Subject: small bus-controlled servo for our damper modules

Dear design office,

We supply damper and valve modules to a large maker of ventilation units. Each module needs a small servo actuator that takes commands over RS-485 and reports its position back. We expect to buy 20,000 a year. Our customer reopens prices every year, so we need €24 a piece at the start, and a design whose cost doesn't hang on hand work.

At 7.4 V it must give 0.74 N m at stall, 0.15 N m in steady work (1.2 kg at 12.5 mm) and a free speed of 462 deg/s, over 320 degrees of travel. A jammed damper puts the full stall on it. It must know its angle as soon as it is switched on. Free play at the output may be 0.5 degrees at most. The supply ranges from 4.8 to 7.4 V, and we allow 12 W at 7.4 V.

Our brackets take bodies 15 mm wide. They have four mounting points for 4.5 mm rubber bushes on 42.4 x 7.5 mm, each open to the end by a 3 mm slot, and the output axis lies 11.2 mm from the nearer pair. Overall height, with horn and screw, may be 46 mm. The mass limit is 36 g without the lead.

Include a two-armed horn on the usual 25-tooth, 6 mm spline with an M3 screw. Our rods end in 1 mm wire hooks, 7.5, 10 or 12.5 mm from the axis. The lead is 300 mm long with a four-way plug of 2.54 mm pitch: A, B, supply, ground.

The modules hang in air of up to 45 °C, with dust and loose wire ends about, so we ask for IP4X. Our repair bench wants to change worn gears without unsoldering anything.

Kind regards,
Purchasing, damper modules

The designer's answer:

**What a jammed damper does**

Stall sets the strength. 0.74 N m is 59 N at the 12.5 mm hole, but 99 N at 7.5 mm, and the buyer uses both. Steady work is a fifth of that. The mounting holes leave 42.4 - 4.5 = 37.9 mm between them for the body, which is 15 mm wide.

**Motor and ratio**

The price points to an iron-cored brushed motor: two tags and four MOSFETs drive it, where a brushless one needs six and a way to time them. A motor 12 mm across and 15 long gives 4.1 mN m at stall and 22,000 rpm at 7.4 V. At 284 : 1 that is 77.4 rpm, or 464 deg/s. Stall then needs 0.74 / (0.0041 x 284) = 64% from the train, or 91% a mesh. It draws 1.6 A x 7.4 V = 11.8 W.

The motor stands upright at the end away from the output. Laid flat it would save 3 mm of height, but need a crown gear to turn the drive. Upright, the whole actuator is 41.3 mm high, so the saving isn't needed.

**Five meshes in a narrow box**

Four meshes would need 4.1 : 1 each. At the last mesh's module of 0.4, that is a 41-tooth wheel with a pitch circle of 16.4 mm, wider than the body. Five meshes of 29, 32, 32, 33 and 29 teeth on ten-tooth pinions keep the largest wheel to 12.1 mm.

With an axis for each gear, the centres would add up to 32.7 mm, and motor and output wheel add 6 mm at each end: about 45 mm, too long for the mounting holes. So the train doubles back. The first and third gears share a middle pin, the second turns above the motor, and the fourth stands next to the output. The body comes to 35.4 mm.

The last tooth force is 0.74 / 0.0058 = 128 N. On a face of 2.9 mm at module 0.4, with a form factor of about 0.3, the pinion's teeth see 370 MPa, so they are case-hardened 16MnCr5. The first mesh carries only 4.1 / 1.5 = 2.7 N, or about 25 MPa, and its wheel can be acetal. The second would already put about 90 MPa into acetal, so steel starts there. Module 0.3, our finest hob, serves the first four meshes.

The compound gears run on 1.49 mm needle rollers. At stall the lower seat of the pin nearest the output takes about 103 N, 1.55 mm from the last mesh, which bends the pin to 103 x 1.55 / 0.325 = 491 MPa. Soft wire would yield, while these rollers are hardened and cost little.

**Holding the output against the rod**

Two bearings above the output wheel could be at most 4.4 mm apart. A rod in the inner hole would then load the upper one with 99 x (7.8 + 4.4) / 4.4 = 275 N, and an MR106 bears 218 N static. I put one on each side of the wheel instead, 10.15 mm apart. The upper sees 104.7 + 40.8 = 145.5 N from rod and teeth at the outer hole, and 215 N at the inner. A spring washer over the upper bearing, in 0.4 mm of height, presses the play out of both with about 10 N.

The fourth wheel has to pass the output shaft. It reaches within 2.67 mm of the axis, so the shaft is necked to 5.0 mm there, which leaves 0.17 mm.

The horn, in PA6-GF30, has arms 2 mm thick. At the hub they see 59 x 8.5 = 500 N mm, about 39 MPa. The 1.1 mm holes take the wire hooks.

**Reading the angle on one board**

A potentiometer would wear under constant small corrections. A magnet on the output shaft and an angle chip touch nothing and know the angle at once. A second board right under the shaft would need its own wiring, so one main board lies at the bottom, under motor and output. A moulded carrier hangs the magnet from the shaft, 1.5 mm above the chip. The motor's tags solder straight into the board.

**Case in three mouldings**

The mouldings hold about 5.5 cm³: 7.5 g in PA6-GF30, but 15 g in aluminium, which would bring the actuator from 32 g to over 39 g. Plastic also takes bosses and ribs without further work, which suits 20,000 a year and the price.

The middle case has a 1 mm deck, with the motor below and the gears above. The top cover carries flanges and upper bearing; the bottom cover closes the board's room. Four 1.6 mm screws run up through the lower two into the top cover. The motor leaves them little room: its axis is 8.0 mm from the nearest screws, so posts of 1.75 mm radius, which their draft thickens to 1.89 at the deck, clear the can by only 0.10 mm.

Pins are drawn tight in the deck and free in the cover. Moulding can leave the deck's seats 0.027 mm wider than the pins, so boring must secure this fit too. In the cover the near pin has a round seat; the other two have seats of 1.5 x 1.7 mm, which take up differences in shrinkage along the row but still hold the pins sideways.

**How the rest is made**

Steel pinions and wheels are turned, broached, hobbed and hardened. Each pinion's teeth are turned down at one end and key into its wheel, so the press fit only centres them. The acetal wheel is moulded round its pinion. The output gear is metal injection moulded with its spline and the carrier's socket; wheel teeth are then hobbed and bearing seats ground. Motor, bearings, spring washer, pins, magnet, screws and plug are bought.

**The lead**

Four 22 AWG wires leave through a TPE grommet in a notch of the end wall. It grips them, and a keeper behind the wall takes the pull. Nothing electrical crosses the turning joint.

**Assembly and repair**

The motor is screwed to the deck and the pins are pressed in. First and second gears drop on. The fourth gear is meshed with the output shaft and both go down together; the third follows. Then come board with lead and grommet, top cover with the spring washer greased into its bearing seat, bottom cover, screws and horn. Six guides, 4 mm tall, find the top cover before it meets the pins, which enter it by up to 3.15 mm.

For a gear change, horn and screws come off and the top cover lifts. The magnet leaves with the shaft through the 8.9 mm hole under the lower bearing. Motor and board stay soldered.

**Check against the brief**

The model doesn't yet have the faster winding, stronger upper bearing, bored seats in a steadier material, thermal fuse and tag sockets asked for below; they hold up its release.

- Stall torque of 0.74 N m: to be tested, since it rests on 64% efficiency, or about 70% with the motor's copper at 45 °C. If the train gives less, the motor must be stronger.
- Steady 0.15 N m: to be tested for heat; it takes a fifth of the motor's stall torque.
- Speed: missed. 464 deg/s is calculated against 462, but 0.02 mN m of friction at the motor uses up the difference, and five meshes take more. A test of the train's friction must set a faster motor winding, which draws more current at stall, so the firmware's limit then takes the duty at stall below the 99% given under Power.
- Travel and angle at switch-on: met, with ±160 degrees set in the controller. There is no hard stop, and no brake holds the output without power.
- Commands and position over RS-485: not shown. The firmware isn't part of this design, and has to be written and tried on the bus.
- Jam loads: to be tested. The upper bearing sees 215 of its 218 N at the inner hole. That is almost no reserve, and a sudden jam adds the rotor's momentum, so a stronger upper bearing has to be found. Until then the outer hole is the better choice where jams are likely. The horn must be tested warm and damp under a lasting jam.
- Free play of 0.5 degrees: missed in some servos, to be tested, and the weakest point. Tooth gaps give 0.23 degrees, and the gears' 0.01 mm of play on their pins about 0.20, which makes 0.43. The bearings' own play would bring it to 0.49 and leave only 0.001 mm for errors of the centres, so the spring washer takes it up. The last two meshes have 0.01 mm between teeth, which 0.014 mm of centre error uses up. Moulded seats scatter more than that, and 0.014 mm the other way in both meshes gives 0.57 degrees, so pin and bearing seats must be bored after moulding, at extra cost, and each gear tried for free running. The 0.07 degrees that are left allow 0.007 mm of error in both centres; how to bore glass-filled nylon so closely has to be worked out. Damp also swells it: a mere 0.1% of the last 7.8 mm is 0.008 mm. So boring alone won't do, and the seats need a metal plate or a plastic that takes up less water. The upper bearing must also be free to slide in its seat, or 10 N can't press the play out. A gap of 0.01 mm there gives back 0.03 degrees, which leaves 0.004 mm for the centres.
- Supply of 4.8 to 7.4 V: to be tested; the chips' limits and pinouts must be checked before boards are ordered.
- Power: open, until the firmware has a limit for it. At full duty the motor takes 11.8 W at stall, and the logic's 40 mA can add 0.3 W, 12.1 W in all. In a reversal at full speed the motor's own voltage adds to the supply's, and it would draw nearly 3 A for a moment, or 22 W. So the firmware must limit the duty by the measured current. At stall that means about 99%, for 1% less torque: 0.99² x 11.8 + 0.3 = 11.9 W. A reversal starts at about 60%: 0.6 x (1 + 0.6) x 11.8 + 0.3 = 11.6 W.
- Width: met, 15.0 mm at the lower seam, its widest place.
- Height: met, 41.3 mm from the lower screw heads to the horn screw.
- Mounting, spline, rod holes, lead and plug: met as given.
- Mass: 32 g estimated without the lead, to be weighed.
- IP4X: met on the drawn gaps; the widest, at the spline's grooves, is 0.5 mm.
- Air of 45 °C: missed, and to be tested. A lasting stall turns nearly 12 W into heat inside a small plastic case, more than motor and chips can stand, so the firmware must lower the duty when a jam lasts. If the controller fails, this could start a fire: a thermal fuse beside the motor must then cut the supply, and its rating and room have to be worked out.
- Gear change without unsoldering: met for the four compound gears and the output gear. Missed for the motor's pinion, which is bonded to its shaft under a hood of the deck and changes only with the soldered motor. The board must take the motor's tags in sockets instead of solder; their room, and their contact at the faster winding's stall current, have to be worked out.
- €24: not costed. The brushed motor, moulded case, single board, moulded output gear and bought pins serve it; bored seats and their steadier material, stronger upper bearing, spring washer, tag sockets and thermal fuse add cost. It still hangs on hand work, such as threading and soldering the lead and trying the gears; fixtures for that must be designed.

design.py (build123d, millimetres) builds the pieces and their assembly, and ends with product, the parts list, where each made piece names the folder of its shop programs. Its other words: bodies: what moves as one, the first standing still; joins: how the copies of a body hold; joints: a tree, each at 0 in the pose drawn; couples: gears, screws, belts and cables; cables: drawn only; order: each copy with the way it comes from, and how far; show: about six seconds of the product at work; stands: false if it is held, hung or bolted down; mounted: what a wall, door or bench holds; yearly: how many are made in a year; spec: the ratings, loads, sizes and flows of such a product; drives: what moves each axis; tools: tool points with their payload; tolerances: datums, sizes and fits that matter, by piece. Part 1 of 2:

FILE: design.py
"""Mini RS-485 servo actuator, 15 mm wide: a brushed motor drives a 25-tooth spline through five spur meshes, 284 : 1."""
import math

from build123d import *


# Case. Heights count from its underside; it is widest at the lower seam.
LENGTH, WIDTH, HEIGHT, CORNER_R = 35.4, 15, 32, 1.5
DRAFT, EDGE_R = 0.5, 0.2
LOW_SEAM, HIGH_SEAM, SHOULDER = 2.3, 22.6, 30
WALL, FLOOR = 0.9, 1
INSIDE_R, ROOT_R = 0.4, 0.25  # the middle case's inside corners, and the roots of its ribs
SHUT_OFF = 3  # the lean of an opening's edges, where the mould's halves shut on each other
LIP_T, LIP_H, LIP_PLAY = 0.7, 0.7, 0.05
GUIDE_T, GUIDE_H, GUIDE_PLAY, GUIDE_L, CORNER_GUIDE_L = 0.9, 4, 0.02, 5, 1.1  # they enter the top cover before pins and bearing do
FLANGE_SPAN, FLANGE_T, FLANGE_BLEND = 48.3, 2.5, 0.4
MOUNT_X, MOUNT_Y, MOUNT_D, MOUNT_SLOT = 42.4, 7.5, 4.5, 3
STEP_IN, STEP_H = 0.6, 0.5
OUTPUT_X = 10
CROWN_START, CROWN_END_R, BUMP_R, CROWN_BLEND, CROWN_FOOT_R = -10.5, 7.2, 3.9, 0.8, 0.3
BOSS_FOOT_D, BOSS_TOP_D, BOSS_H, BOSS_BLEND = 12, 10.9, 1.2, 0.45
LABEL_X, LABEL_L, LABEL_W, LABEL_RECESS, LABEL_T, LABEL_GAP = -6.3, 7, 12, 0.2, 0.1, 0.1
FOOT_R, RECESS, RECESS_H = 0.9, 3.5, 1
SCREW_X, SCREW_Y, POST_R = 15.8, 5.6, 1.75
SCREW_D, CASE_HEAD = 1.6, (3, 1.4)  # the head: across, high
STAND = CASE_HEAD[1] - RECESS_H  # the servo stands on these four heads
SCREW_CLEAR_D, SCREW_PILOT_D, SCREW_PILOT_DEPTH = 1.75, 1.3, 5.5
CASE_SCREW_L, MOTOR_SCREW_L, SMALL_HEAD = 25, 3, (2.8, 0.8)
CEILING, CROWN_CEILING, THRUST_D, WIDE_THRUST_D = 29.2, 30.9, 3.3, 4.6
SHAFT_HOLE_D = 6.4

# Gear train: (module, teeth of the wheel) of each mesh, from the motor on. Every pinion has ten teeth.
PINION_TEETH, SHIFT, PRESSURE_ANGLE = 10, 0.4, 20
FINE, COARSE = 0.3, 0.4  # the first meshes would be 0.2 to 0.25, but the finest hob is 0.3
MESHES = [(FINE, 29), (FINE, 32), (FINE, 32), (FINE, 33), (COARSE, 29)]
CENTRES = [module * (PINION_TEETH + teeth) / 2 for module, teeth in MESHES]
BACKLASH = [0.055, 0.05, 0.05, 0.01, 0.01]  # of each mesh; with the play in the bores it comes to 0.43 deg at the horn
PINION_THINNING, TIP_ROOM = 0.005, 0.15  # the rest of the backlash comes off the wheels
NEAR_PIN_X = OUTPUT_X - CENTRES[4]
MIDDLE_PIN_X = NEAR_PIN_X - CENTRES[3]
FAR_PIN_X = MIDDLE_PIN_X - CENTRES[2]
MOTOR_X = MIDDLE_PIN_X - CENTRES[0]
GEAR_BORE, GEAR_DRILL = 1.5, 1.45  # it would be honed, but no hone or reamer is so fine, and a round broach sizes it
PRESSED_BORE = GEAR_BORE + 0.005  # of the second and third pinions, whose thin stubs close by this much in their wheels
PIN_PLAY, PIN_PRESS = 0.01, 0.015  # the pins are free in the gears and the top cover, and tight in the deck
PIN_SLOT = 0.2  # the cover's seats of the far and middle pins are this much longer than wide, for the two mouldings' shrinkage
PIN_D = GEAR_BORE - PIN_PLAY  # DIN 5402 needle rollers of the lowest gauge
END_PLAY, TOP_PLAY = 0.05, 0.15  # under and over each gear; floated to either end, it still clears its neighbours' teeth
SHORT_PIN_L, LONG_PIN_L, PIN_ROOM = 9.8, 11.8, 0.15
FAR_PIN_Z, MIDDLE_PIN_Z, NEAR_PIN_Z = 21.45, 19.3, 18.5  # each pin stands 2.4 or more deep at both ends
MOTOR_PINION_Z, MOTOR_PINION_L, MOTOR_PINION_DRILL = 19.25, 1.5, 1.1
FIRST_WHEEL_Z, FIRST_Z, FIRST_L, FIRST_FACE = 19.55, 22, 3, 1.2
BELL_BORE, BELL_D = 3.9, 6  # the first wheel hangs from its pinion like a bell, round the middle pin's boss
SPIGOT = (2.3, 0.3)  # on the first pinion, across and high: it carries the third gear clear of the second wheel
SECOND_Z, SECOND_L, MIDDLE_FACE = 23.9, 4.7, 1
THIRD_Z, THIRD_L = FIRST_Z + FIRST_L + SPIGOT[1] + END_PLAY, 3.05
FOURTH_Z, FOURTH_L, FOURTH_FACE = 22.1, 4.9, 1.6  # its wheel is uppermost, so that the last mesh lies low between the bearings
STUB_D = {FINE: 3.3, COARSE: 4.4}  # a pinion's teeth are turned down to this where they key into its wheel
SOCKET_D = {FINE: 2.7, COARSE: 3.6}
STUB_PRESS, LEAD_IN, FINE_LEAD_IN = 0.01, 0.3, 0.1

# Output gear, between two MR106 that lie 10.15 apart. A stall against the horn's outer hole puts at most 145 N on each, of the 218 N that they bear.
OUTPUT_Z, OUTPUT_FACE, HUB_D = 22.15, 2.9, 6.8
WAIST_D, WAIST_TOP, HUB_H = 5, 27.5, 0.9  # the shaft is necked where the fourth wheel passes
BEARING, LOWER_BEARING_Z, UPPER_BEARING_Z = (6, 10, 2.5), 19.3, 29.45  # bore, outside, width
RING_T, RACE_DEPTH, RACE_W = 0.55, 0.2, 1.2
SPRING_D, SPRING_BORE, SPRING_H = 9.8, 7.6, 0.4  # the spring washer over the upper outer ring, at its working height; it clears the inner ring
STEEL_PRESS = 0.006  # inner rings are tight (k5); outer rings are snug, and the upper one slides in its seat under the spring washer
JOURNAL_D, SHAFT_END = BEARING[0] + STEEL_PRESS, LOWER_BEARING_Z - LEAD_IN
SPLINE_TEETH, SPLINE_D, SPLINE_ROOT_D, SPLINE_LAND = 25, 6, 5.4, 0.15  # H25T servo spline
SPLINE_FOOT, SPLINE_TIP = 32.7, 36.9
INDEX_W, INDEX_DEPTH = 0.3, 0.2  # the notch in the spline's end marks the middle of the travel
HORN_THREAD, HORN_TAP_D, HORN_THREAD_L = 3, 2.5, 5.5  # M3
KEY_D, KEY_FLAT, KEY_L = 3.4, 3.05, 4  # the flatted socket of the magnet carrier

# Bands of the moulded seats, under and over the size as drawn; the core pins are set to that size on first articles
BEARING_SEAT_BAND, PIN_SEAT_BAND = [-0.046, 0.046], [-0.02, 0.042]  # a precision mould would hold 0.02

# Horn
HORN_ANGLE = -60.5
HORN_Z, HORN_HUB_D, HORN_HUB_H = 33.7, 8, 5.7
ARM_Z, ARM_T, ARM_ROOT_W, ARM_TIP_R, ARM_BLEND = 36.5, 2, 7.2, 2, 1.2
HORN_HOLES, HORN_HOLE_D = (7.5, 10, 12.5), 1.1
HORN_CUP_D, HORN_SEAT, HORN_CLEAR_D = 6.7, 38.5, 3.2
DIMPLE_AT, DIMPLE_D, DIMPLE_DEPTH = (6.4, 1.4), 1.7, 0.15
HORN_SCREW_L, HORN_HEAD, HORN_SCREW_ANGLE = 6, (6, 2.4), 20  # DIN 7985 M3

# Middle case and motor
MOTOR_D, MOTOR_L, MOTOR_SHAFT_D, MOTOR_BOSS_D, REAR_BOSS_D, MOTOR_BOSS_H = 12, 15, 1.5, 4.5, 3.2, 0.7
PILOT_D = MOTOR_BOSS_D + 0.02  # this fit sets the first mesh's centres
SHAFT_FLAT, BOND_GAP, MOTOR_GAP = 1.3, 0.012, 0.2  # across the shaft's flat, round it, and under the motor
MOTOR_SCREW_PITCH, MOTOR_THREAD_L, HEAD_SEAT_D = 9.5, 2.5, 3
TAG_PITCH, TAG_W, TAG_T, TAG_L, TAG_HOLE_D = 8, 1, 0.3, 1.5, 1.5
BOARD_T = 0.8
BOARD_TOP = LOW_SEAM + BOARD_T
MOTOR_FACE = BOARD_TOP + MOTOR_GAP + MOTOR_L
WELL_FLOOR = MOTOR_FACE + FLOOR
HOOD_UNDER, HOOD_TOP = 20.95, 22.1
CRADLE_Z, CRADLE_PLAY, CRADLE_HALF_W = 11, 0.1, 4.4
SEAT_WALL, SEAT_PAD_X = 1.3, 7.5  # round the lower bearing, and where that wall joins the case's
CORE_X, CORE_Y, CORE_D = 15.9, 2.9, 1.3  # two blind holes thin that joint, so that the end wall doesn't sink
RIB_X, RIB_T, STOUT_RIB_T, LEDGE_Y = 11.5, 0.8, 1.2, 5

# Encoder: the magnet hangs over an angle chip on the main board
MAGNET_D, MAGNET_H, MAGNET_PROUD, GLUE_GAP = 4, 2, 0.6, 0.05
CARRIER_CUP_D, CARRIER_CUP_H, CARRIER_FLANGE_T = 5.8, 2.9, 1
CHIP_H, AIR_GAP = 0.8, 1.5  # the chip works in 20 to 100 mT
MAGNET_Z = BOARD_TOP + CHIP_H + AIR_GAP

# Main board
BOARD_FROM, BOARD_TO, BOARD_W, BOARD_R, BOARD_MOTOR_HOLE_D = -13.7, 14.9, 11.4, 0.5, 3.8
BOARD_BEVEL = (1.6, 2.2)  # its corners clear the screw posts
LEAD_PADS_X, LEAD_PAD_PITCH, LEAD_HOLE_D = 13.8, 1.5, 0.9
PEGS, PEG_D, PEG_L = [(6, 4.4), (-2, -4.4)], 1.1, 1.8  # they find the board before the motor's tags do

# Grommet, lead and plug
LEAD_Z, WIRE_D = 4.2, 1.3
COLLAR_T, COLLAR_W, COLLAR_H, COLLAR_R = 1.5, 8.4, 4.4, 0.9
NOSE_L, NOSE_ROOT, NOSE_TIP = 4.2, (7.2, 3.2), (6.1, 2.4)
NECK_W, KEEPER_W, KEEPER_T, KEEPER_RISE, WIRE_GRIP = 6.4, 7, 1.3, 1.5, 0.3
TOE_W, TOE_H = 5.8, 1
NECK_H = 2 * (LEAD_Z - LOW_SEAM)
LEAD_PLUG_SIZE, CONTACT_PITCH = (14, 10.2, 2.8), 2.54  # four-way 0.1 inch servo plug
LEAD_TURN_X, LEAD_TURN_R, LEAD_RISE, LEAD_SIDE = 39, 6, 2.2, 1
COIL_X, COIL_R, COIL_QUARTERS, TAIL_L = 23, 10, 14, 9  # the rest of the 300 mm lead lies coiled

ON_BASE = (Align.CENTER, Align.CENTER, Align.MIN)
SLOPE, SHUT_OFF_SLOPE = math.tan(math.radians(DRAFT)), math.tan(math.radians(SHUT_OFF))
SCREWS = [(sx * SCREW_X, sy * SCREW_Y) for sx in (-1, 1) for sy in (-1, 1)]
MOTOR_SCREWS = [(MOTOR_X, side * MOTOR_SCREW_PITCH / 2) for side in (-1, 1)]


def level(z):
    return Plane.XY.offset(z)


def extrude_drafted(amount, taper=DRAFT, mode=Mode.ADD):
    """Extrudes the pending sketch along z, with sides that lean in as they leave it."""
    prisms = extrude(amount=amount, mode=Mode.PRIVATE)
    box = prisms.bounding_box()
    neutral = Plane((0, 0, box.min.Z if amount > 0 else box.max.Z), z_dir=(0, 0, amount))
    add([prism.draft([f for f in prism.faces() if abs(f.normal_at().Z) < 0.5], neutral, taper) for prism in prisms.solids()], mode=mode)


def polar(radius, angle):
    return radius * math.cos(angle), radius * math.sin(angle)


def top_edges(shape):
    return shape.faces().sort_by(Axis.Z)[-1].edges()


def off_level(edges, z):
    """All of the edges but those that lie at height z."""
    return [e for e in edges if abs(e.center().Z - z) > 0.01]


def half_size(z, inset=0):
    """Half the length and half the width of the drafted case at height z."""
    lean = abs(z - LOW_SEAM) * SLOPE + inset
    return LENGTH / 2 - lean, WIDTH / 2 - lean


def case_outline(z, inset=0):
    x, y = half_size(z, inset)
    with BuildSketch(mode=Mode.PRIVATE) as outline:
        RectangleRounded(2 * x, 2 * y, CORNER_R - (WIDTH / 2 - y))
    return outline.sketch


def room_outline(z, play=0):
    """The inside of the case at height z, between its four corner posts."""
    x, y = half_size(z, WALL + play)
    reach = POST_R + play
    with BuildSketch(mode=Mode.PRIVATE) as room:
        Rectangle(2 * x, 2 * y)
        with GridLocations(2 * (SCREW_X + reach), 2 * (SCREW_Y + reach), 2, 2):
            RectangleRounded(4 * reach, 4 * reach, reach, mode=Mode.SUBTRACT)
    return room.sketch


def tip_radius(module, teeth, shift):
    return module * (teeth / 2 + 1 + shift)


def wheel_room(mesh):
    """The radius that the wheel of a mesh needs to turn freely."""
    return tip_radius(*MESHES[mesh], -SHIFT) + TIP_ROOM


def gear_outline(module, teeth, shift, thinning=PINION_THINNING, tip=None, root=None):
    """Involute spur teeth, the first on +x; tip and root cut them short."""
    pressure = math.radians(PRESSURE_ANGLE)
    pitch = module * teeth / 2
    base = pitch * math.cos(pressure)
    tip, root = tip or tip_radius(module, teeth, shift), root or pitch - module * (1.25 - shift)

    def flank(radius, side):
        roll = math.acos(min(base / radius, 1))
        half = (math.pi / 2 + 2 * shift * math.tan(pressure)) / teeth - thinning / (2 * pitch)
        return polar(radius, side * (half + math.tan(pressure) - pressure - math.tan(roll) + roll))

    with BuildSketch(mode=Mode.PRIVATE) as tooth:
        with BuildLine():
            for side in (1, -1):
                Line(flank(root / 2, side), flank(base, side))
                ThreePointArc(flank(base, side), flank((base + tip) / 2, side), flank(tip, side))
            ThreePointArc(flank(tip, 1), (tip, 0), flank(tip, -1))
            Line(flank(root / 2, 1), flank(root / 2, -1))
        make_face()
    with BuildSketch(mode=Mode.PRIVATE) as gear:
        Circle(root)
        with PolarLocations(0, teeth):
            add(tooth.sketch)
    return gear.sketch


def wheel_outline(mesh):
    return gear_outline(*MESHES[mesh], -SHIFT, BACKLASH[mesh] - PINION_THINNING)


def socket_outline(module):
    """The broached bore of a wheel: tight on the tips of its pinion's stub teeth."""
    return gear_outline(module, PINION_TEETH, SHIFT, tip=(STUB_D[module] - STUB_PRESS) / 2, root=SOCKET_D[module] / 2)


def spline_outline(stock=0):
    """Vee grooves in a round, with a tooth on +x."""
    tip, root = SPLINE_D / 2, SPLINE_ROOT_D / 2
    flank = math.pi * tip / SPLINE_TEETH - SPLINE_LAND  # how much a groove widens on each side
    with BuildSketch(mode=Mode.PRIVATE) as spline:
        Circle(tip + stock)
        with PolarLocations(root, SPLINE_TEETH, start_angle=180 / SPLINE_TEETH):
            Polygon((0, SPLINE_LAND / 2), (0, -SPLINE_LAND / 2), (2 * (tip - root), -SPLINE_LAND / 2 - 2 * flank),
                    (2 * (tip - root), SPLINE_LAND / 2 + 2 * flank), align=None, mode=Mode.SUBTRACT)
    return spline.sketch


def flatted(diameter, across, gap=0):
    """A round with a flat on +x, and a gap all round it."""
    with BuildSketch(mode=Mode.PRIVATE) as shaft:
        Circle(diameter / 2 + gap)
        with Locations((across - diameter / 2 + gap, 0)):
            Rectangle(diameter, 2 * diameter, align=(Align.MIN, Align.CENTER), mode=Mode.SUBTRACT)
    return shaft.sketch


def shaft_outline(gap=0):
    """The motor shaft's end."""
    return flatted(MOTOR_SHAFT_D, SHAFT_FLAT, gap)


def turned(*corners):
    """A body of revolution about z through (radius, z) corners."""
    with BuildPart(mode=Mode.PRIVATE) as body:
        with BuildSketch(Plane.XZ):
            Polygon(*corners, align=None)
        revolve(axis=Axis.Z)
    return body.part


def seat(diameter, mouth, bottom, lead=FINE_LEAD_IN):
    """The room of a straight seat with a lead-in at its mouth."""
    way = math.copysign(lead, bottom - mouth)
    return turned((0, mouth), (diameter / 2 + lead, mouth), (diameter / 2, mouth + way), (diameter / 2, bottom), (0, bottom))


def slotted_seat(width, length, mouth, top):
    """The room of a seat that is open below and oblong along x, with a lead-in at its mouth."""
    with BuildPart(mode=Mode.PRIVATE) as room:
        with BuildSketch(level(mouth)):
            SlotOverall(length, width)
        extrude(amount=top - mouth)
        with BuildSketch(level(mouth)):
            SlotOverall(length + 2 * LEAD_IN, width + 2 * LEAD_IN)
        extrude_drafted(LEAD_IN, taper=45)
    return room.part


def tier(outline, foot, top):
    """A drafted step of the top cover, with its upper edge rounded."""
    with BuildPart(mode=Mode.PRIVATE) as step:
        with BuildSketch(level(foot)):
            add(outline)
        extrude_drafted(top - foot)
        fillet(top_edges(step), EDGE_R)
    return step.part


def foot_blend(step, z, radius, limit):
    """The hollow blend where a step rises from level z; it runs out at the edge of the outline limit."""
    with BuildPart(mode=Mode.PRIVATE) as blend:
        add(step)
        with BuildSketch(level(z)):
            Rectangle(FLANGE_SPAN, FLANGE_SPAN)
        extrude(amount=-EDGE_R / 2)
        fillet(blend.faces().filter_by(Plane.XY).filter_by_position(Axis.Z, z - 0.01, z + 0.01)[0].inner_wires()[0].edges(), radius)
        with BuildSketch(level(z - EDGE_R / 2)):
            add(limit)
        extrude_drafted(2 * radius, mode=Mode.INTERSECT)
    return blend.part


def crown_outline(half_width):
    """The raised top: a round end about the output, and a bump over the far gear pin."""
    with BuildSketch(mode=Mode.PRIVATE) as crown:
        with Locations((CROWN_START, 0)):
            Rectangle(OUTPUT_X - CROWN_START, 2 * half_width, align=(Align.MIN, Align.CENTER))
        with Locations((OUTPUT_X, 0)):
            Circle(CROWN_END_R)
        with Locations((FAR_PIN_X, 0)):
            Circle(BUMP_R)
        fillet([v for v in crown.vertices() if abs(v.Y) > 1], CROWN_BLEND)
    return crown.sketch


def make_top_cover():
    bore, outside, width = BEARING
    bearing_top, boss_top, flange_top = UPPER_BEARING_Z + width + SPRING_H, HEIGHT + BOSS_H, HIGH_SEAM + FLANGE_T
    crown_half = half_size(SHOULDER - EDGE_R, STEP_IN)[1]
    with BuildPart() as cover:
        # Mounting flanges with four open holes
        with BuildSketch(level(HIGH_SEAM)):
            RectangleRounded(FLANGE_SPAN, 2 * half_size(HIGH_SEAM)[1], CORNER_R)
            with GridLocations(MOUNT_X, MOUNT_Y, 2, 2):
                Circle(MOUNT_D / 2, mode=Mode.SUBTRACT)
            with GridLocations(FLANGE_SPAN, MOUNT_Y, 2, 2):
                Rectangle(FLANGE_SPAN - MOUNT_X, MOUNT_SLOT, mode=Mode.SUBTRACT)
            fillet([v for v in vertices() if abs(abs(abs(v.Y) - MOUNT_Y / 2) - MOUNT_SLOT / 2) < 0.01], 1.5 * EDGE_R)
        extrude_drafted(FLANGE_T)
        fillet(top_edges(cover), EDGE_R)
        # Gear housing, step and raised top
        housing, crown = tier(case_outline(HIGH_SEAM), HIGH_SEAM, SHOULDER), tier(crown_outline(crown_half), SHOULDER - EDGE_R, HEIGHT)
        add(housing)
        add(tier(case_outline(SHOULDER - EDGE_R, STEP_IN), SHOULDER - EDGE_R, SHOULDER + STEP_H))
        add(crown)
        # Blends at the roots of the flanges, and round the foot of the raised top
        with BuildSketch(mode=Mode.PRIVATE) as roots:
            x, y = half_size(flange_top)
            Rectangle(2 * (x + WALL), 2 * (y - EDGE_R))
        add(foot_blend(housing, flange_top, FLANGE_BLEND, roots.sketch))
        add(foot_blend(crown, SHOULDER + STEP_H, CROWN_FOOT_R, case_outline(SHOULDER + STEP_H, STEP_IN + EDGE_R + END_PLAY)))
        # Output boss
        with BuildSketch(Plane.XZ.shift_origin((OUTPUT_X, 0, 0))) as boss:
            rim = BOSS_FOOT_D / 2 + BOSS_BLEND
            Polygon((0, HEIGHT - WALL), (rim, HEIGHT - WALL), (rim, HEIGHT), (BOSS_FOOT_D / 2, HEIGHT), (BOSS_TOP_D / 2, boss_top), (0, boss_top), align=None)
            fillet([v for v in boss.vertices() if 0 < v.X < rim - 0.01], BOSS_BLEND)
        revolve(axis=Axis((OUTPUT_X, 0, 0), (0, 0, 1)))
        with BuildSketch(level(HEIGHT)):
            with Locations((LABEL_X, 0)):
                RectangleRounded(LABEL_L, LABEL_W, EDGE_R)
        extrude_drafted(-LABEL_RECESS, mode=Mode.SUBTRACT)
        # Gear room, and the pocket that cores out the raised top
        with BuildSketch(level(HIGH_SEAM)):
            add(room_outline(HIGH_SEAM))
        extrude_drafted(CEILING - HIGH_SEAM, mode=Mode.SUBTRACT)
        with BuildSketch(level(CEILING)) as pocket:
            with Locations((CROWN_START + WALL, 0)):
                Rectangle(OUTPUT_X - bore / 2 - WALL - CROWN_START - WALL, 2 * (crown_half - WALL), align=(Align.MIN, Align.CENTER))
            with Locations((FAR_PIN_X, 0)):
                Circle(BUMP_R - WALL)
            with Locations((OUTPUT_X, 0)):
                Circle(outside / 2 + FLOOR, mode=Mode.SUBTRACT)
            fillet([v for v in pocket.vertices() if abs(v.Y) > 1], 2 * EDGE_R)
        extrude_drafted(CROWN_CEILING - CEILING, mode=Mode.SUBTRACT)
        # Ribs tie the bosses of the pins to each other and to the walls
        with BuildSketch(level(CROWN_CEILING)):
            with Locations((FAR_PIN_X, 0)):
                Rectangle(NEAR_PIN_X - FAR_PIN_X, RIB_T, align=(Align.MIN, Align.CENTER))
                Rectangle(RIB_T, 2 * BUMP_R - WALL)
            with Locations((MIDDLE_PIN_X, 0)):
                Rectangle(RIB_T, 2 * crown_half - WALL)
        extrude_drafted(CEILING - CROWN_CEILING)
        with BuildSketch(level(CROWN_CEILING)):
            with Locations((NEAR_PIN_X, 0)):
                Rectangle(STOUT_RIB_T, 2 * crown_half - EDGE_R)
        extrude_drafted(FOURTH_Z + FOURTH_L + TOP_PLAY + LEAD_IN - CROWN_CEILING)
        # Thrust bosses and blind seats of the three pins; the third wheel passes the near one
        for x, face, across, pin_top in ((FAR_PIN_X, SECOND_Z + SECOND_L + TOP_PLAY, THRUST_D, FAR_PIN_Z + SHORT_PIN_L),
                                         (MIDDLE_PIN_X, THIRD_Z + THIRD_L + TOP_PLAY, THRUST_D, MIDDLE_PIN_Z + LONG_PIN_L),
                                         (NEAR_PIN_X, FOURTH_Z + FOURTH_L + TOP_PLAY, WIDE_THRUST_D, NEAR_PIN_Z + LONG_PIN_L)):
            with BuildSketch(level(CROWN_CEILING)):
                with Locations((x, 0)):
                    Circle(across / 2)
                if x == NEAR_PIN_X:
                    with Locations((MIDDLE_PIN_X, 0)):
                        Circle(wheel_room(2) - (CROWN_CEILING - face) * SLOPE, mode=Mode.SUBTRACT)
            extrude_drafted(face - CROWN_CEILING)
            # The near pin bears the most, and its seat is round; the other two are held across their row, against the teeth's drive
            bed, end = PIN_D + PIN_PLAY, pin_top + PIN_ROOM
            with Locations((x, 0)):
                add(seat(bed, face, end, LEAD_IN) if x == NEAR_PIN_X else slotted_seat(bed, bed + PIN_SLOT, face, end), mode=Mode.SUBTRACT)
        # Seat of the upper bearing, with room for the spring washer over it
        with Locations((OUTPUT_X, 0)):
            add(seat(outside, CEILING, bearing_top, LEAD_IN), mode=Mode.SUBTRACT)
            add(turned((0, bearing_top), (SHAFT_HOLE_D / 2, bearing_top), (SHAFT_HOLE_D / 2 - BOSS_H * SLOPE, boss_top), (0, boss_top)), mode=Mode.SUBTRACT)
        # Pilot holes of the case screws
        with Locations(*SCREWS):
            add(seat(SCREW_PILOT_D, HIGH_SEAM, HIGH_SEAM + SCREW_PILOT_DEPTH, EDGE_R), mode=Mode.SUBTRACT)
    return cover.part


def neck_outline():
    """The grommet's neck and its notch, about the lead's axis."""
    with BuildSketch(mode=Mode.PRIVATE) as neck:
        Trapezoid(NECK_W + NECK_H * SHUT_OFF_SLOPE, NECK_H, 90 - SHUT_OFF)
        fillet(neck.vertices().group_by(Axis.Y)[-1], 2 * EDGE_R)
    return neck.sketch


def notch_room(length=2 * WALL):
    """The grommet's notch in the end wall, open to the lower seam."""
    with BuildPart(mode=Mode.PRIVATE) as notch:
        with BuildSketch(Plane.YZ.offset(LENGTH / 2 - 1.5 * WALL)):
            with Locations((0, LEAD_Z)):
                add(neck_outline())
        extrude(amount=length)
    return notch.part


def rounded_room(mouth, floor):
    """A drafted room of the middle case, with all its corners rounded."""
    with BuildPart(mode=Mode.PRIVATE) as room:
        with BuildSketch(level(mouth)):
            add(room_outline(mouth))
        extrude_drafted(floor - mouth)
        fillet(off_level(room.edges(), mouth), INSIDE_R)
    return room.part


def hood_room():
    """The motor's straight pilot hole, and above it the room of its pinion."""
    radius, pilot_top = PILOT_D / 2, MOTOR_FACE + MOTOR_BOSS_H
    return Pos(MOTOR_X, 0) * turned((0, MOTOR_FACE), (radius + EDGE_R, MOTOR_FACE), (radius, MOTOR_FACE + EDGE_R), (radius, pilot_top),
                                    (radius - (HOOD_UNDER - pilot_top) * SHUT_OFF_SLOPE, HOOD_UNDER), (0, HOOD_UNDER))


def first_wheel_room():
    """What the first wheel takes from the hood; where this meets the pinion's room, it opens the hood's window."""
    foot = wheel_room(0)
    lintel = foot + (HOOD_UNDER - WELL_FLOOR) * SHUT_OFF_SLOPE
    return Pos(MIDDLE_PIN_X, 0) * turned((0, WELL_FLOOR), (foot, WELL_FLOOR), (lintel, HOOD_UNDER),
                                         (lintel + (SECOND_Z - HOOD_UNDER) * SLOPE, SECOND_Z), (0, SECOND_Z))


def make_middle_case():
    _, outside, width = BEARING
    inner_x, inner_y = half_size(HIGH_SEAM, WALL)
    waist, seat_top, rib_lean = (LOW_SEAM + HIGH_SEAM) / 2, LOWER_BEARING_Z + width, (MOTOR_FACE - BOARD_TOP) * SLOPE
    with BuildPart() as case:
        with BuildSketch(level(LOW_SEAM)):
            add(case_outline(LOW_SEAM))
        extrude_drafted(HIGH_SEAM - LOW_SEAM)
        # From below: the room of motor and board
        add(rounded_room(LOW_SEAM, MOTOR_FACE), mode=Mode.SUBTRACT)
        add(notch_room(), mode=Mode.SUBTRACT)
        # The wall that closes the motor's pocket
        with BuildSketch(level(MOTOR_FACE)):
            cradle = MOTOR_D / 2 + CRADLE_PLAY
            with Locations((MOTOR_X, 0)):
                Circle(cradle + FLOOR)
                Rectangle(2 * cradle, 2 * CRADLE_HALF_W + 2 * FLOOR, align=(Align.MIN, Align.CENTER), mode=Mode.INTERSECT)
            with Locations((MOTOR_X + math.sqrt(cradle ** 2 - CRADLE_HALF_W ** 2), 0)):
                Rectangle(FLOOR, WIDTH - WALL, align=(Align.MIN, Align.CENTER))
                Rectangle(2 * cradle, WIDTH, align=(Align.MIN, Align.CENTER), mode=Mode.INTERSECT)
            with Locations((MOTOR_X, 0)):
                Circle(cradle, mode=Mode.SUBTRACT)
            fillet([v for v in vertices() if abs(v.Y) < inner_y], 2 * INSIDE_R)
        extrude_drafted(CRADLE_Z - MOTOR_FACE)
        fillet(off_level(case.edges(Select.NEW), CRADLE_Z), ROOT_R)
        # Ribs that hold the main board down, two of them with pegs that locate it
        with BuildSketch(level(MOTOR_FACE)):
            ribs = [(RIB_X, side, LEDGE_Y, RIB_T) for side in (-1, 1)] + [(x, math.copysign(1, y), abs(y) - PEG_D, STOUT_RIB_T) for x, y in PEGS]
            for x, side, edge, thick in ribs:
                with Locations((x, side * (edge - rib_lean + inner_y + WALL / 2) / 2)):
                    Rectangle(thick + 2 * rib_lean, inner_y + WALL / 2 - edge + rib_lean)
            fillet([v for v in vertices() if abs(v.Y) < inner_y], INSIDE_R + rib_lean / 2)
        extrude_drafted(BOARD_TOP - MOTOR_FACE)
        fillet(off_level(case.edges(Select.NEW), BOARD_TOP), ROOT_R)
        with Locations(*PEGS):
            peg, peg_end = PEG_D / 2 - LIP_PLAY, BOARD_TOP - PEG_L
            add(turned((0, BOARD_TOP), (peg, BOARD_TOP), (peg, peg_end + LEAD_IN), (peg - LEAD_IN, peg_end), (0, peg_end)))
        # From above: the well of the gears
        add(rounded_room(HIGH_SEAM, WELL_FLOOR), mode=Mode.SUBTRACT)
        # Flats in its rounded corners seat the heads of the motor screws
        with BuildSketch(level(WELL_FLOOR)):
            with Locations(*MOTOR_SCREWS):
                Circle(HEAD_SEAT_D / 2)
        extrude_drafted(INSIDE_R, taper=-DRAFT, mode=Mode.SUBTRACT)
        # Six guides locate the top cover by its side walls and corner posts; each stands on a pad
        corner_x, guide_y = SCREW_X - POST_R - GUIDE_PLAY - CORNER_GUIDE_L / 2, inner_y - GUIDE_PLAY - GUIDE_T / 2
        lean = (HIGH_SEAM - WELL_FLOOR) * SLOPE
        for x, length, into_post in ((-corner_x, CORNER_GUIDE_L, -WALL / 2), (NEAR_PIN_X, GUIDE_L, 0), (corner_x, CORNER_GUIDE_L, WALL / 2)):
            with BuildSketch(level(WELL_FLOOR)):
                with Locations(*[(x + into_post / 2, side * (guide_y + WALL / 4)) for side in (-1, 1)]):
                    Rectangle(length + abs(into_post) + 2 * lean, GUIDE_T + WALL / 2 + 2 * lean)
            extrude_drafted(HIGH_SEAM - WELL_FLOOR)
            with BuildSketch(level(HIGH_SEAM)):
                with Locations((x, -guide_y), (x, guide_y)):
                    Rectangle(length, GUIDE_T)
            extrude_drafted(GUIDE_H)
        chamfer(case.edges().group_by(Axis.Z)[-1], LEAD_IN)
        # The hood over the motor pinion carries the far pin, and is open toward the first wheel
        with BuildPart():
            with BuildSketch(level(WELL_FLOOR)):
                with Locations((MOTOR_X, 0)):
                    Circle(PILOT_D / 2 + RIB_T)
                    Rectangle(inner_x + WALL / 2 + MOTOR_X, RIB_T + FINE_LEAD_IN, align=(Align.MAX, Align.CENTER))
            extrude_drafted(HOOD_TOP - WELL_FLOOR)
            with BuildSketch(level(HOOD_TOP)):
                with Locations((FAR_PIN_X, 0)):
                    Circle(WIDE_THRUST_D / 2 - EDGE_R)
            extrude_drafted(SECOND_Z - END_PLAY - HOOD_TOP)
            add(first_wheel_room(), mode=Mode.SUBTRACT)
        add(hood_room(), mode=Mode.SUBTRACT)
        # One block, joined to the walls, holds the lower bearing and the near pin
        with BuildSketch(level(WELL_FLOOR)):
            with Locations((OUTPUT_X, 0)):
                Circle(outside / 2 + SEAT_WALL)
            with Locations((SEAT_PAD_X, 0)):
                Rectangle(LENGTH, WIDTH, align=(Align.MIN, Align.CENTER))
            with Locations((NEAR_PIN_X, 0)):
                Circle(WIDE_THRUST_D / 2)
                Rectangle(CENTRES[4], WIDE_THRUST_D, align=(Align.MIN, Align.CENTER))
                Rectangle(STOUT_RIB_T, WIDTH)
            with Locations((MIDDLE_PIN_X, 0)):
                Circle(wheel_room(0), mode=Mode.SUBTRACT)
            add(case_outline(HIGH_SEAM, WALL / 2), mode=Mode.INTERSECT)
        extrude_drafted(seat_top - WELL_FLOOR)
        with BuildSketch(level(seat_top)):
            with Locations((CORE_X, -CORE_Y), (CORE_X, CORE_Y)):
                Circle(CORE_D / 2)
        extrude_drafted(WELL_FLOOR - seat_top, mode=Mode.SUBTRACT)
        with Locations((OUTPUT_X, 0)):
            add(seat(outside, seat_top, LOWER_BEARING_Z, LEAD_IN), mode=Mode.SUBTRACT)
        with BuildSketch(level(LOWER_BEARING_Z)):
            with Locations((OUTPUT_X, 0)):
                Circle(outside / 2 - RING_T)
        extrude_drafted(MOTOR_FACE - LOWER_BEARING_Z, mode=Mode.SUBTRACT)
        # Thrust bosses, the floor under the near pin, and blind seats of the three pins
        for x, foot, end in ((MIDDLE_PIN_X, WELL_FLOOR, FIRST_Z - END_PLAY), (NEAR_PIN_X, seat_top, FOURTH_Z - END_PLAY), (NEAR_PIN_X, MOTOR_FACE, NEAR_PIN_Z - FLOOR)):
            with BuildSketch(level(foot)):
                with Locations((x, 0)):
                    Circle(THRUST_D / 2)
            extrude_drafted(end - foot)
        boss_roots = [(MIDDLE_PIN_X, THRUST_D / 2, WELL_FLOOR), (NEAR_PIN_X, THRUST_D / 2, MOTOR_FACE)]
        fillet([case.edges().sort_by_distance(root)[0] for root in boss_roots], ROOT_R)
        for x, gear_z, pin_z in ((FAR_PIN_X, SECOND_Z, FAR_PIN_Z), (MIDDLE_PIN_X, FIRST_Z, MIDDLE_PIN_Z), (NEAR_PIN_X, FOURTH_Z, NEAR_PIN_Z)):
            with Locations((x, 0)):
                add(seat(PIN_D - PIN_PRESS, gear_z - END_PLAY, pin_z, LEAD_IN), mode=Mode.SUBTRACT)
        # Holes of the case screws, cored from both ends, and of the motor screws
        with Locations(*SCREWS):
            mouth = SCREW_CLEAR_D / 2 + (waist - LOW_SEAM) * SLOPE
            add(turned((0, LOW_SEAM), (mouth, LOW_SEAM), (SCREW_CLEAR_D / 2, waist), (mouth, HIGH_SEAM), (0, HIGH_SEAM)), mode=Mode.SUBTRACT)
        with BuildSketch(level(MOTOR_FACE)):
            with Locations(*MOTOR_SCREWS):
                Circle(SCREW_CLEAR_D / 2 + FLOOR * SLOPE)
        extrude_drafted(WELL_FLOOR - MOTOR_FACE, mode=Mode.SUBTRACT)
    return case.part


def make_bottom_cover():
    inner_x, inner_y = half_size(LOW_SEAM, WALL)
    with BuildPart() as cover:
        with BuildSketch(level(LOW_SEAM)):
            add(case_outline(LOW_SEAM))
        extrude_drafted(-LOW_SEAM)
        fillet(cover.faces().sort_by(Axis.Z)[0].edges(), FOOT_R)
        # Corner recesses for the screw heads
        with BuildSketch(level(0)):
            with GridLocations(LENGTH, WIDTH, 2, 2):
                RectangleRounded(2 * RECESS, 2 * RECESS, CORNER_R)
        extrude_drafted(RECESS_H, mode=Mode.SUBTRACT)
        # Room for the parts under the board, with ledges for its edges
        with BuildSketch(level(LOW_SEAM)):
            Rectangle(2 * inner_x, 2 * (inner_y - LIP_PLAY - LIP_T))
            with GridLocations(LENGTH, WIDTH, 2, 2):
                RectangleRounded(2 * (RECESS + WALL), 2 * (RECESS + WALL), CORNER_R + WALL, mode=Mode.SUBTRACT)
            with GridLocations(2 * RIB_X, 2 * inner_y, 2, 2):
                Rectangle(FLOOR, 2 * (inner_y - LEDGE_Y), mode=Mode.SUBTRACT)
        extrude_drafted(FLOOR - LOW_SEAM, mode=Mode.SUBTRACT)
        # Lips that fit between the middle case's corner posts
        with BuildSketch(level(LOW_SEAM)):
            with GridLocations(0, 2 * (inner_y - LIP_PLAY) - LIP_T, 1, 2):
                SlotOverall(2 * (SCREW_X - POST_R - LIP_PLAY), LIP_T)
        extrude_drafted(LIP_H, taper=10 * DRAFT)
        with BuildSketch(level(LOW_SEAM)):
            with Locations(*SCREWS):
                Circle(SCREW_CLEAR_D / 2 + (LOW_SEAM - RECESS_H) * SLOPE)
        extrude_drafted(RECESS_H - LOW_SEAM, mode=Mode.SUBTRACT)
    return cover.part


def arm_outline():
    with BuildSketch(mode=Mode.PRIVATE) as arms:
        lean = math.asin((ARM_ROOT_W / 2 - ARM_TIP_R) / HORN_HOLES[-1])
        x, y = HORN_HOLES[-1] + ARM_TIP_R * math.sin(lean), ARM_TIP_R * math.cos(lean)
        with BuildLine():
            Polyline((x, y), (0, y + x * math.tan(lean)), (-x, y))
            ThreePointArc((x, y), (HORN_HOLES[-1] + ARM_TIP_R, 0), (x, -y))
            Polyline((x, -y), (0, -y - x * math.tan(lean)), (-x, -y))
            ThreePointArc((-x, y), (-HORN_HOLES[-1] - ARM_TIP_R, 0), (-x, -y))
        make_face()
        Circle(HORN_HUB_D / 2 - END_PLAY)
        fillet([v for v in arms.vertices() if 1 < abs(v.X) < HORN_HUB_D / 2 and abs(v.Y) > 1], ARM_TIP_R)
    return arms.sketch


def make_horn():
    """The arms' underside, where the mould parts, is z = 0."""
    hub, foot, top = HORN_HUB_D / 2, HORN_Z - ARM_Z, HORN_Z + HORN_HUB_H - ARM_Z
    spline_end, screw_seat = SPLINE_TIP - ARM_Z, HORN_SEAT - ARM_Z
    with BuildPart() as horn:
        # Blends under the arms
        with BuildSketch(Plane.XZ):
            Polygon((0, 0), (hub + ARM_BLEND, 0), (hub + ARM_BLEND, -END_PLAY), (hub - END_PLAY, -ARM_BLEND), (0, -ARM_BLEND), align=None)
            with Locations((hub + ARM_BLEND - END_PLAY, -ARM_BLEND - END_PLAY)):
                Circle(ARM_BLEND, mode=Mode.SUBTRACT)
        revolve(axis=Axis.Z)
        with BuildSketch(level(0)):
            add(arm_outline())
        extrude_drafted(-2 * ARM_BLEND, mode=Mode.INTERSECT)
        add(tier(arm_outline(), 0, ARM_T))
        add(turned((0, foot), (hub + foot * SLOPE - FINE_LEAD_IN, foot), (hub + (foot + FINE_LEAD_IN) * SLOPE, foot + FINE_LEAD_IN), (hub, 0), (hub - top * SLOPE, top), (0, top)))
        fillet(top_edges(horn), EDGE_R)
        with BuildSketch(level(ARM_T)):
            with Locations(*[(side * radius, 0) for side in (-1, 1) for radius in HORN_HOLES]):
                Circle(HORN_HOLE_D / 2 + ARM_T * SLOPE)
        extrude_drafted(-ARM_T, mode=Mode.SUBTRACT)
        with BuildSketch(level(ARM_T)):
            with Locations(DIMPLE_AT):
                Circle(DIMPLE_D / 2)
        extrude_drafted(-DIMPLE_DEPTH, taper=45, mode=Mode.SUBTRACT)
        # Cup for the screw's head, and the H25T socket
        add(turned((0, spline_end), (HORN_CLEAR_D / 2, spline_end), (HORN_CLEAR_D / 2 + ARM_T * SLOPE, screw_seat),
                   (HORN_CUP_D / 2 - ARM_T * SLOPE, screw_seat), (HORN_CUP_D / 2, top), (0, top)), mode=Mode.SUBTRACT)
        with BuildSketch(level(foot)):
            add(spline_outline())
        extrude(amount=spline_end - foot, mode=Mode.SUBTRACT)
        add(turned((0, foot), (SPLINE_D / 2 + FINE_LEAD_IN, foot), (SPLINE_ROOT_D / 2 - FINE_LEAD_IN, foot + LEAD_IN + EDGE_R), (0, foot + LEAD_IN + EDGE_R)), mode=Mode.SUBTRACT)
    return horn.part


def wire_way():
    """The passage for the four wires, side by side: it is tight, and grips them."""
    with BuildPart(mode=Mode.PRIVATE) as way:
        with BuildSketch(Plane.YZ.offset(-WALL - KEEPER_T)):
            SlotOverall(4 * WIRE_D - WIRE_GRIP, WIRE_D - WIRE_GRIP)
        extrude(amount=WALL + KEEPER_T + COLLAR_T + NOSE_L)
    return way.part


def make_grommet():
    """The origin is on the lead's axis, in the outer face of the end wall."""
    with BuildPart() as grommet:
        with BuildSketch(Plane.YZ):
            RectangleRounded(COLLAR_W, COLLAR_H, COLLAR_R)
        extrude(amount=COLLAR_T)
        fillet(grommet.faces().sort_by(Axis.X)[-1].edges(), 2 * EDGE_R)
        for x, (across, high) in ((COLLAR_T, NOSE_ROOT), (COLLAR_T + NOSE_L, NOSE_TIP)):
            with BuildSketch(Plane.YZ.offset(x)):
                RectangleRounded(across, high, high / 3)
        loft()
        fillet(grommet.faces().sort_by(Axis.X)[-1].edges(), EDGE_R)
        # The neck lies in the wall's notch, and the keeper behind the wall takes the lead's pull; its toe hooks behind the bottom cover's rim
        with BuildSketch(Plane.YZ):
            add(neck_outline())
        extrude(amount=-WALL - LIP_PLAY)
        with BuildSketch(Plane.YZ.offset(-WALL - LIP_PLAY)):
            with Locations((0, KEEPER_RISE / 2)):
                RectangleRounded(KEEPER_W, NECK_H + KEEPER_RISE, 2 * EDGE_R)
            with Locations((0, -TOE_H)):
                RectangleRounded(TOE_W, NECK_H, 2 * EDGE_R)
        extrude(amount=LIP_PLAY - KEEPER_T)
        add(wire_way(), mode=Mode.SUBTRACT)
    return grommet.part


def make_label():
    with BuildPart() as label:
        with BuildSketch():
            RectangleRounded(LABEL_L - 2 * LABEL_GAP, LABEL_W - 2 * LABEL_GAP, LEAD_IN)
        extrude(amount=LABEL_T)
    return label.part


def pinion_profile(module, length, stub):
    """The (radius, z) corners of a pinion's turned blank, from its stub end at z = 0."""
    tip = tip_radius(module, PINION_TEETH, SHIFT)
    start = STUB_D[module] / 2 if stub else tip
    shoulder = [(start, stub), (tip, stub)] if stub else []
    return [(start - FINE_LEAD_IN, 0), (start, FINE_LEAD_IN), *shoulder, (tip, length - FINE_LEAD_IN), (tip - FINE_LEAD_IN, length)]


def pinion(module, length, stub, bore=GEAR_BORE):
    with BuildPart(mode=Mode.PRIVATE) as gear:
        with BuildSketch():
            add(gear_outline(module, PINION_TEETH, SHIFT, tip=tip_radius(module, PINION_TEETH, SHIFT + 0.1)))
        extrude(amount=length)
        add(turned((bore / 2, 0), *pinion_profile(module, length, stub), (bore / 2, length)), mode=Mode.INTERSECT)
    return gear.part


def make_motor_pinion():
    with BuildPart() as gear:
        add(pinion(FINE, MOTOR_PINION_L, 0, MOTOR_PINION_DRILL))
        with BuildSketch():
            add(shaft_outline(BOND_GAP))
        extrude(amount=MOTOR_PINION_L, mode=Mode.SUBTRACT)
    return gear.part


def make_first_pinion():
    with BuildPart() as gear:
        add(pinion(FINE, FIRST_L, FIRST_FACE))
        with BuildSketch(level(FIRST_L)):
            Circle(SPIGOT[0] / 2)
            Circle(GEAR_BORE / 2, mode=Mode.SUBTRACT)
        extrude(amount=SPIGOT[1])
    return gear.part


def make_second_pinion():
    return pinion(FINE, SECOND_L, MIDDLE_FACE, PRESSED_BORE)


def make_third_pinion():
    return pinion(FINE, THIRD_L, MIDDLE_FACE, PRESSED_BORE)


def make_fourth_pinion():
    return pinion(COARSE, FOURTH_L, FOURTH_FACE)


def make_first_wheel(cored=True):
    """Acetal, moulded round the first pinion's stub teeth, which start at z = 0."""
    rim = FIRST_WHEEL_Z - FIRST_Z
    with BuildPart() as wheel:
        with BuildSketch(level(rim)):
            add(wheel_outline(0))
        extrude(amount=FIRST_FACE)
        with BuildSketch(level(rim + FIRST_FACE)):
            Circle(BELL_D / 2)
        extrude_drafted(-rim)
        fillet(top_edges(wheel), EDGE_R)
        with BuildSketch(level(rim)):
            Circle(BELL_BORE / 2)
        extrude_drafted(-rim, mode=Mode.SUBTRACT)
        if cored:
            Cylinder(SOCKET_D[FINE] / 2 - EDGE_R, FIRST_FACE, align=ON_BASE, mode=Mode.SUBTRACT)
            add(make_first_pinion(), mode=Mode.SUBTRACT)
    return wheel.part


def steel_wheel(mesh, face):
    with BuildPart(mode=Mode.PRIVATE) as wheel:
        with BuildSketch():
            add(wheel_outline(mesh))
            add(socket_outline(MESHES[mesh + 1][0]), mode=Mode.SUBTRACT)
        extrude(amount=face)
    return wheel.part


def make_middle_wheel():
    """The wheel of both the second and the third gear."""
    return steel_wheel(1, MIDDLE_FACE)


def make_fourth_wheel():
    return steel_wheel(3, FOURTH_FACE)


def make_output_gear(stock=0, hole=HORN_THREAD):
    """The wheel's underside is z = 0. With stock it is the blank: the wheel has no teeth yet, and bearing seats and spline tips are still to be ground."""
    journal, hub, waist = JOURNAL_D / 2 + stock, HUB_D / 2, WAIST_D / 2
    end, lower_shoulder, waist_top, shoulder, spline_foot, tip = (z - OUTPUT_Z for z in (
        SHAFT_END, LOWER_BEARING_Z + BEARING[2], WAIST_TOP, UPPER_BEARING_Z, SPLINE_FOOT, SPLINE_TIP))
    with BuildPart() as gear:
        with BuildSketch(level(spline_foot)):
            add(spline_outline(stock))
        extrude(amount=tip - spline_foot)
        add(turned((0, spline_foot), (SPLINE_D, spline_foot), (SPLINE_D / 2 + FINE_LEAD_IN, tip - LEAD_IN - EDGE_R), (SPLINE_ROOT_D / 2 - FINE_LEAD_IN, tip), (0, tip)), mode=Mode.INTERSECT)
        with BuildSketch(level(tip)):
            Rectangle(SPLINE_D, INDEX_W, align=(Align.MIN, Align.CENTER))
        extrude(amount=-INDEX_DEPTH, mode=Mode.SUBTRACT)
        # The wheel, and the shaft with a shoulder for each bearing
        with BuildSketch():
            if stock:
                Circle(tip_radius(*MESHES[4], -SHIFT))
            else:
                add(wheel_outline(4))
        extrude(amount=OUTPUT_FACE)
        add(turned((0, end), (journal - LEAD_IN, end), (journal, end + LEAD_IN), (journal, lower_shoulder), (hub, lower_shoulder), (hub, 0),
                   (waist + EDGE_R, OUTPUT_FACE), (waist, OUTPUT_FACE + EDGE_R), (waist, waist_top), (hub, shoulder - HUB_H), (hub, shoulder),
                   (journal, shoulder), (journal, spline_foot), (0, spline_foot)))
        # Socket of the magnet carrier, and the horn screw's thread
        with BuildSketch(level(end)):
            add(flatted(KEY_D, KEY_FLAT))
        extrude(amount=KEY_L + EDGE_R, mode=Mode.SUBTRACT)
        add(turned((0, end), (KEY_D / 2 + LEAD_IN, end), (HORN_TAP_D / 2, end + LEAD_IN + (KEY_D - HORN_TAP_D) / 2), (0, end + FLOOR)), mode=Mode.SUBTRACT)
        add(seat(HORN_TAP_D, tip, end, LEAD_IN), mode=Mode.SUBTRACT)
        with Locations(level(tip)):
            Hole(hole / 2, HORN_THREAD_L)
    return gear.part

def make_magnet_carrier():
    """The magnet's face is z = 0. The carrier is bonded into the output gear, and lifts out with it through the lower bearing's seat."""
    cup, stem, shoulder = CARRIER_CUP_D / 2, KEY_D / 2, SHAFT_END - MAGNET_Z
    with BuildPart() as carrier:
        with BuildSketch(level(shoulder)):
            add(flatted(KEY_D, KEY_FLAT, -BOND_GAP))
        extrude(amount=KEY_L)
        chamfer(top_edges(carrier), EDGE_R)
        add(turned((0, MAGNET_PROUD), (cup, MAGNET_PROUD), (cup, CARRIER_CUP_H - EDGE_R), (stem, CARRIER_CUP_H + 2 * LEAD_IN),
                   (stem, shoulder - CARRIER_FLANGE_T - 2 * LEAD_IN), (cup, shoulder - CARRIER_FLANGE_T), (cup, shoulder), (0, shoulder)))
        add(seat(MAGNET_D + 2 * GLUE_GAP, MAGNET_PROUD, MAGNET_H), mode=Mode.SUBTRACT)
    return carrier.part


def rod(diameter, length, edge):
    with BuildPart(mode=Mode.PRIVATE) as body:
        Cylinder(diameter / 2, length, align=ON_BASE)
        chamfer(body.edges().filter_by(GeomType.CIRCLE), edge)
    return body.part


LEAD_PADS = [(LEAD_PADS_X, (k - 1.5) * LEAD_PAD_PITCH) for k in range(4)]  # bus A, bus B, supply, ground
TAGS = [(MOTOR_X, side * TAG_PITCH / 2) for side in (-1, 1)]


def board_outline():
    with BuildSketch(mode=Mode.PRIVATE) as outline:
        y, (bevel_x, bevel_y) = BOARD_W / 2, BOARD_BEVEL
        Polygon((BOARD_FROM, -y), (BOARD_TO - bevel_x, -y), (BOARD_TO, bevel_y - y), (BOARD_TO, y - bevel_y), (BOARD_TO - bevel_x, y), (BOARD_FROM, y), align=None)
        fillet(outline.vertices(), BOARD_R)
    return outline.sketch


def make_main_board():
    with BuildPart() as board:
        with BuildSketch():
            add(board_outline())
            for places, across in (([(MOTOR_X, 0)], BOARD_MOTOR_HOLE_D), (TAGS, TAG_HOLE_D), (LEAD_PADS, LEAD_HOLE_D), (PEGS, PEG_D)):
                with Locations(*places):
                    Circle(across / 2, mode=Mode.SUBTRACT)
        extrude(amount=BOARD_T)
    return board.part


# Bought parts

def make_motor():
    """The front face is z = 0."""
    with BuildPart() as motor:
        with BuildSketch(level(0)):
            Circle(MOTOR_D / 2)
        extrude(amount=-MOTOR_L)
        chamfer(motor.edges().filter_by(GeomType.CIRCLE), LEAD_IN)
        for z, across, high in ((0, MOTOR_BOSS_D, MOTOR_BOSS_H), (-MOTOR_L, REAR_BOSS_D, -MOTOR_BOSS_H)):
            with BuildSketch(level(z)):
                Circle(across / 2)
            extrude(amount=high)
        with BuildSketch(level(-MOTOR_L)):
            with GridLocations(0, TAG_PITCH, 1, 2):
                Rectangle(TAG_W, TAG_T)
        extrude(amount=-TAG_L)
        with Locations(level(MOTOR_BOSS_H)):
            Hole(MOTOR_SHAFT_D / 2 + 0.02, MOTOR_L + MOTOR_BOSS_H)
        with GridLocations(0, MOTOR_SCREW_PITCH, 1, 2):
            Hole(SCREW_D / 2, MOTOR_THREAD_L)
    return motor.part


def make_motor_shaft():
    with BuildPart() as shaft:
        with BuildSketch(level(END_PLAY - MOTOR_L)):
            Circle(MOTOR_SHAFT_D / 2)
        extrude(amount=MOTOR_L + MOTOR_BOSS_H + EDGE_R)
        with BuildSketch():
            add(shaft_outline())
        extrude(amount=MOTOR_PINION_Z + MOTOR_PINION_L - MOTOR_FACE)
        chamfer(top_edges(shaft), FINE_LEAD_IN)
    return shaft.part


def inner_ring(bore, outside, width):
    """With the balls, which are drawn as a band that runs in the outer ring's race."""
    inside, land, band = bore / 2, bore / 2 + RING_T, outside / 2 - RING_T + RACE_DEPTH - PIN_PLAY
    low, high = (width - RACE_W) / 2 + PIN_PLAY, (width + RACE_W) / 2 - PIN_PLAY
    return turned((inside + FINE_LEAD_IN, 0), (land, 0), (land, low), (band, low), (band, high), (land, high),
                  (land, width), (inside + FINE_LEAD_IN, width), (inside, width - FINE_LEAD_IN), (inside, FINE_LEAD_IN))


def outer_ring(bore, outside, width):
    rim, land, low, high = outside / 2, outside / 2 - RING_T, (width - RACE_W) / 2, (width + RACE_W) / 2
    return turned((land, 0), (rim - FINE_LEAD_IN, 0), (rim, FINE_LEAD_IN), (rim, width - FINE_LEAD_IN), (rim - FINE_LEAD_IN, width), (land, width),
                  (land, high), (land + RACE_DEPTH, high), (land + RACE_DEPTH, low), (land, low))


def make_spring_washer():
    """Its waves are drawn as a plain ring, of the height to which the top cover presses them."""
    return turned((SPRING_BORE / 2, 0), (SPRING_D / 2, 0), (SPRING_D / 2, SPRING_H), (SPRING_BORE / 2, SPRING_H))


def pan_screw(thread, length, head, high):
    """A cross-recessed pan head screw; the head bears on z = 0."""
    with BuildPart(mode=Mode.PRIVATE) as screw:
        with BuildSketch(Plane.XZ) as section:
            with BuildLine():
                Polyline((0, high), (0, -length), (0.35 * thread, -length), (thread / 2, 0.15 * thread - length), (thread / 2, 0), (head / 2, 0), (head / 2, 0.68 * high))
                TangentArc((0, high), (head / 2, 0.68 * high), tangent=(1, 0))
            make_face()
            fillet(section.vertices().group_by(Axis.X)[-1].sort_by(Axis.Y)[-1], 0.35 * high)
        revolve(axis=Axis.Z)
        with BuildPart(mode=Mode.SUBTRACT):
            with BuildSketch(level(high)):
                Rectangle(head, 0.15 * head)
                Rectangle(0.15 * head, head)
                Rectangle(0.33 * head, 0.33 * head, rotation=45)
            extrude(amount=-high)
            add(turned((0, 0.2 * high), (0.08 * head, 0.25 * high), (0.32 * head, high), (0, high)), mode=Mode.INTERSECT)
    return screw.part


def make_lead_plug():
    """The wires enter at x = 0; one bevelled side keys it."""
    length, across, high = LEAD_PLUG_SIZE
    with BuildPart() as plug:
        Box(length, across, high, align=(Align.MIN, Align.CENTER, Align.MIN))
        chamfer(plug.edges().filter_by(Axis.X).group_by(Axis.Z)[-1], 0.6)
        with Locations((length, 0, high / 2)):
            with GridLocations(0, CONTACT_PITCH, 1, 4):
                Box(length, 0.9, 0.9, mode=Mode.SUBTRACT)
        with Locations((0.6 * length, 0, high)):
            with GridLocations(0, CONTACT_PITCH, 1, 4):
                Box(3, 1.4, 0.6, mode=Mode.SUBTRACT)
    return plug.part


def meshed(mesh, wheel_angle, toward):
    """The angle at which a mesh's pinion has a tooth in a gap of its wheel; toward is the way from pinion to wheel."""
    return toward + (180 - MESHES[mesh][1] * (wheel_angle - toward - 180)) % 360 / PINION_TEETH


FOURTH_ANGLE = meshed(4, HORN_ANGLE, 0)
THIRD_ANGLE = meshed(3, FOURTH_ANGLE, 0)
SECOND_ANGLE = meshed(2, THIRD_ANGLE, 0)
FIRST_ANGLE = meshed(1, SECOND_ANGLE, 180)
MOTOR_ANGLE = meshed(0, FIRST_ANGLE, 0)


def point(x, y, z):
    """A point of the product, from its height above the case's underside."""
    return [x, y, z + STAND]


def place(x, y, z, angle=0):
    return Location(point(x, y, z), (0, 0, angle))


HEAD_DOWN = Rot(180, 0, 0)
COIL_Y = LEAD_SIDE + 2 * LEAD_TURN_R + COIL_R
PLUG_X, PLUG_Y, PLUG_Z = COIL_X + TAIL_L, COIL_Y + COIL_R, LEAD_PLUG_SIZE[2] / 2 - STAND

if __name__ == "__main__":
    middle_wheel, long_pin = make_middle_wheel(), rod(PIN_D, LONG_PIN_L, EDGE_R)
    case_screw, motor_screw = pan_screw(SCREW_D, CASE_SCREW_L, *CASE_HEAD), pan_screw(SCREW_D, MOTOR_SCREW_L, *SMALL_HEAD)
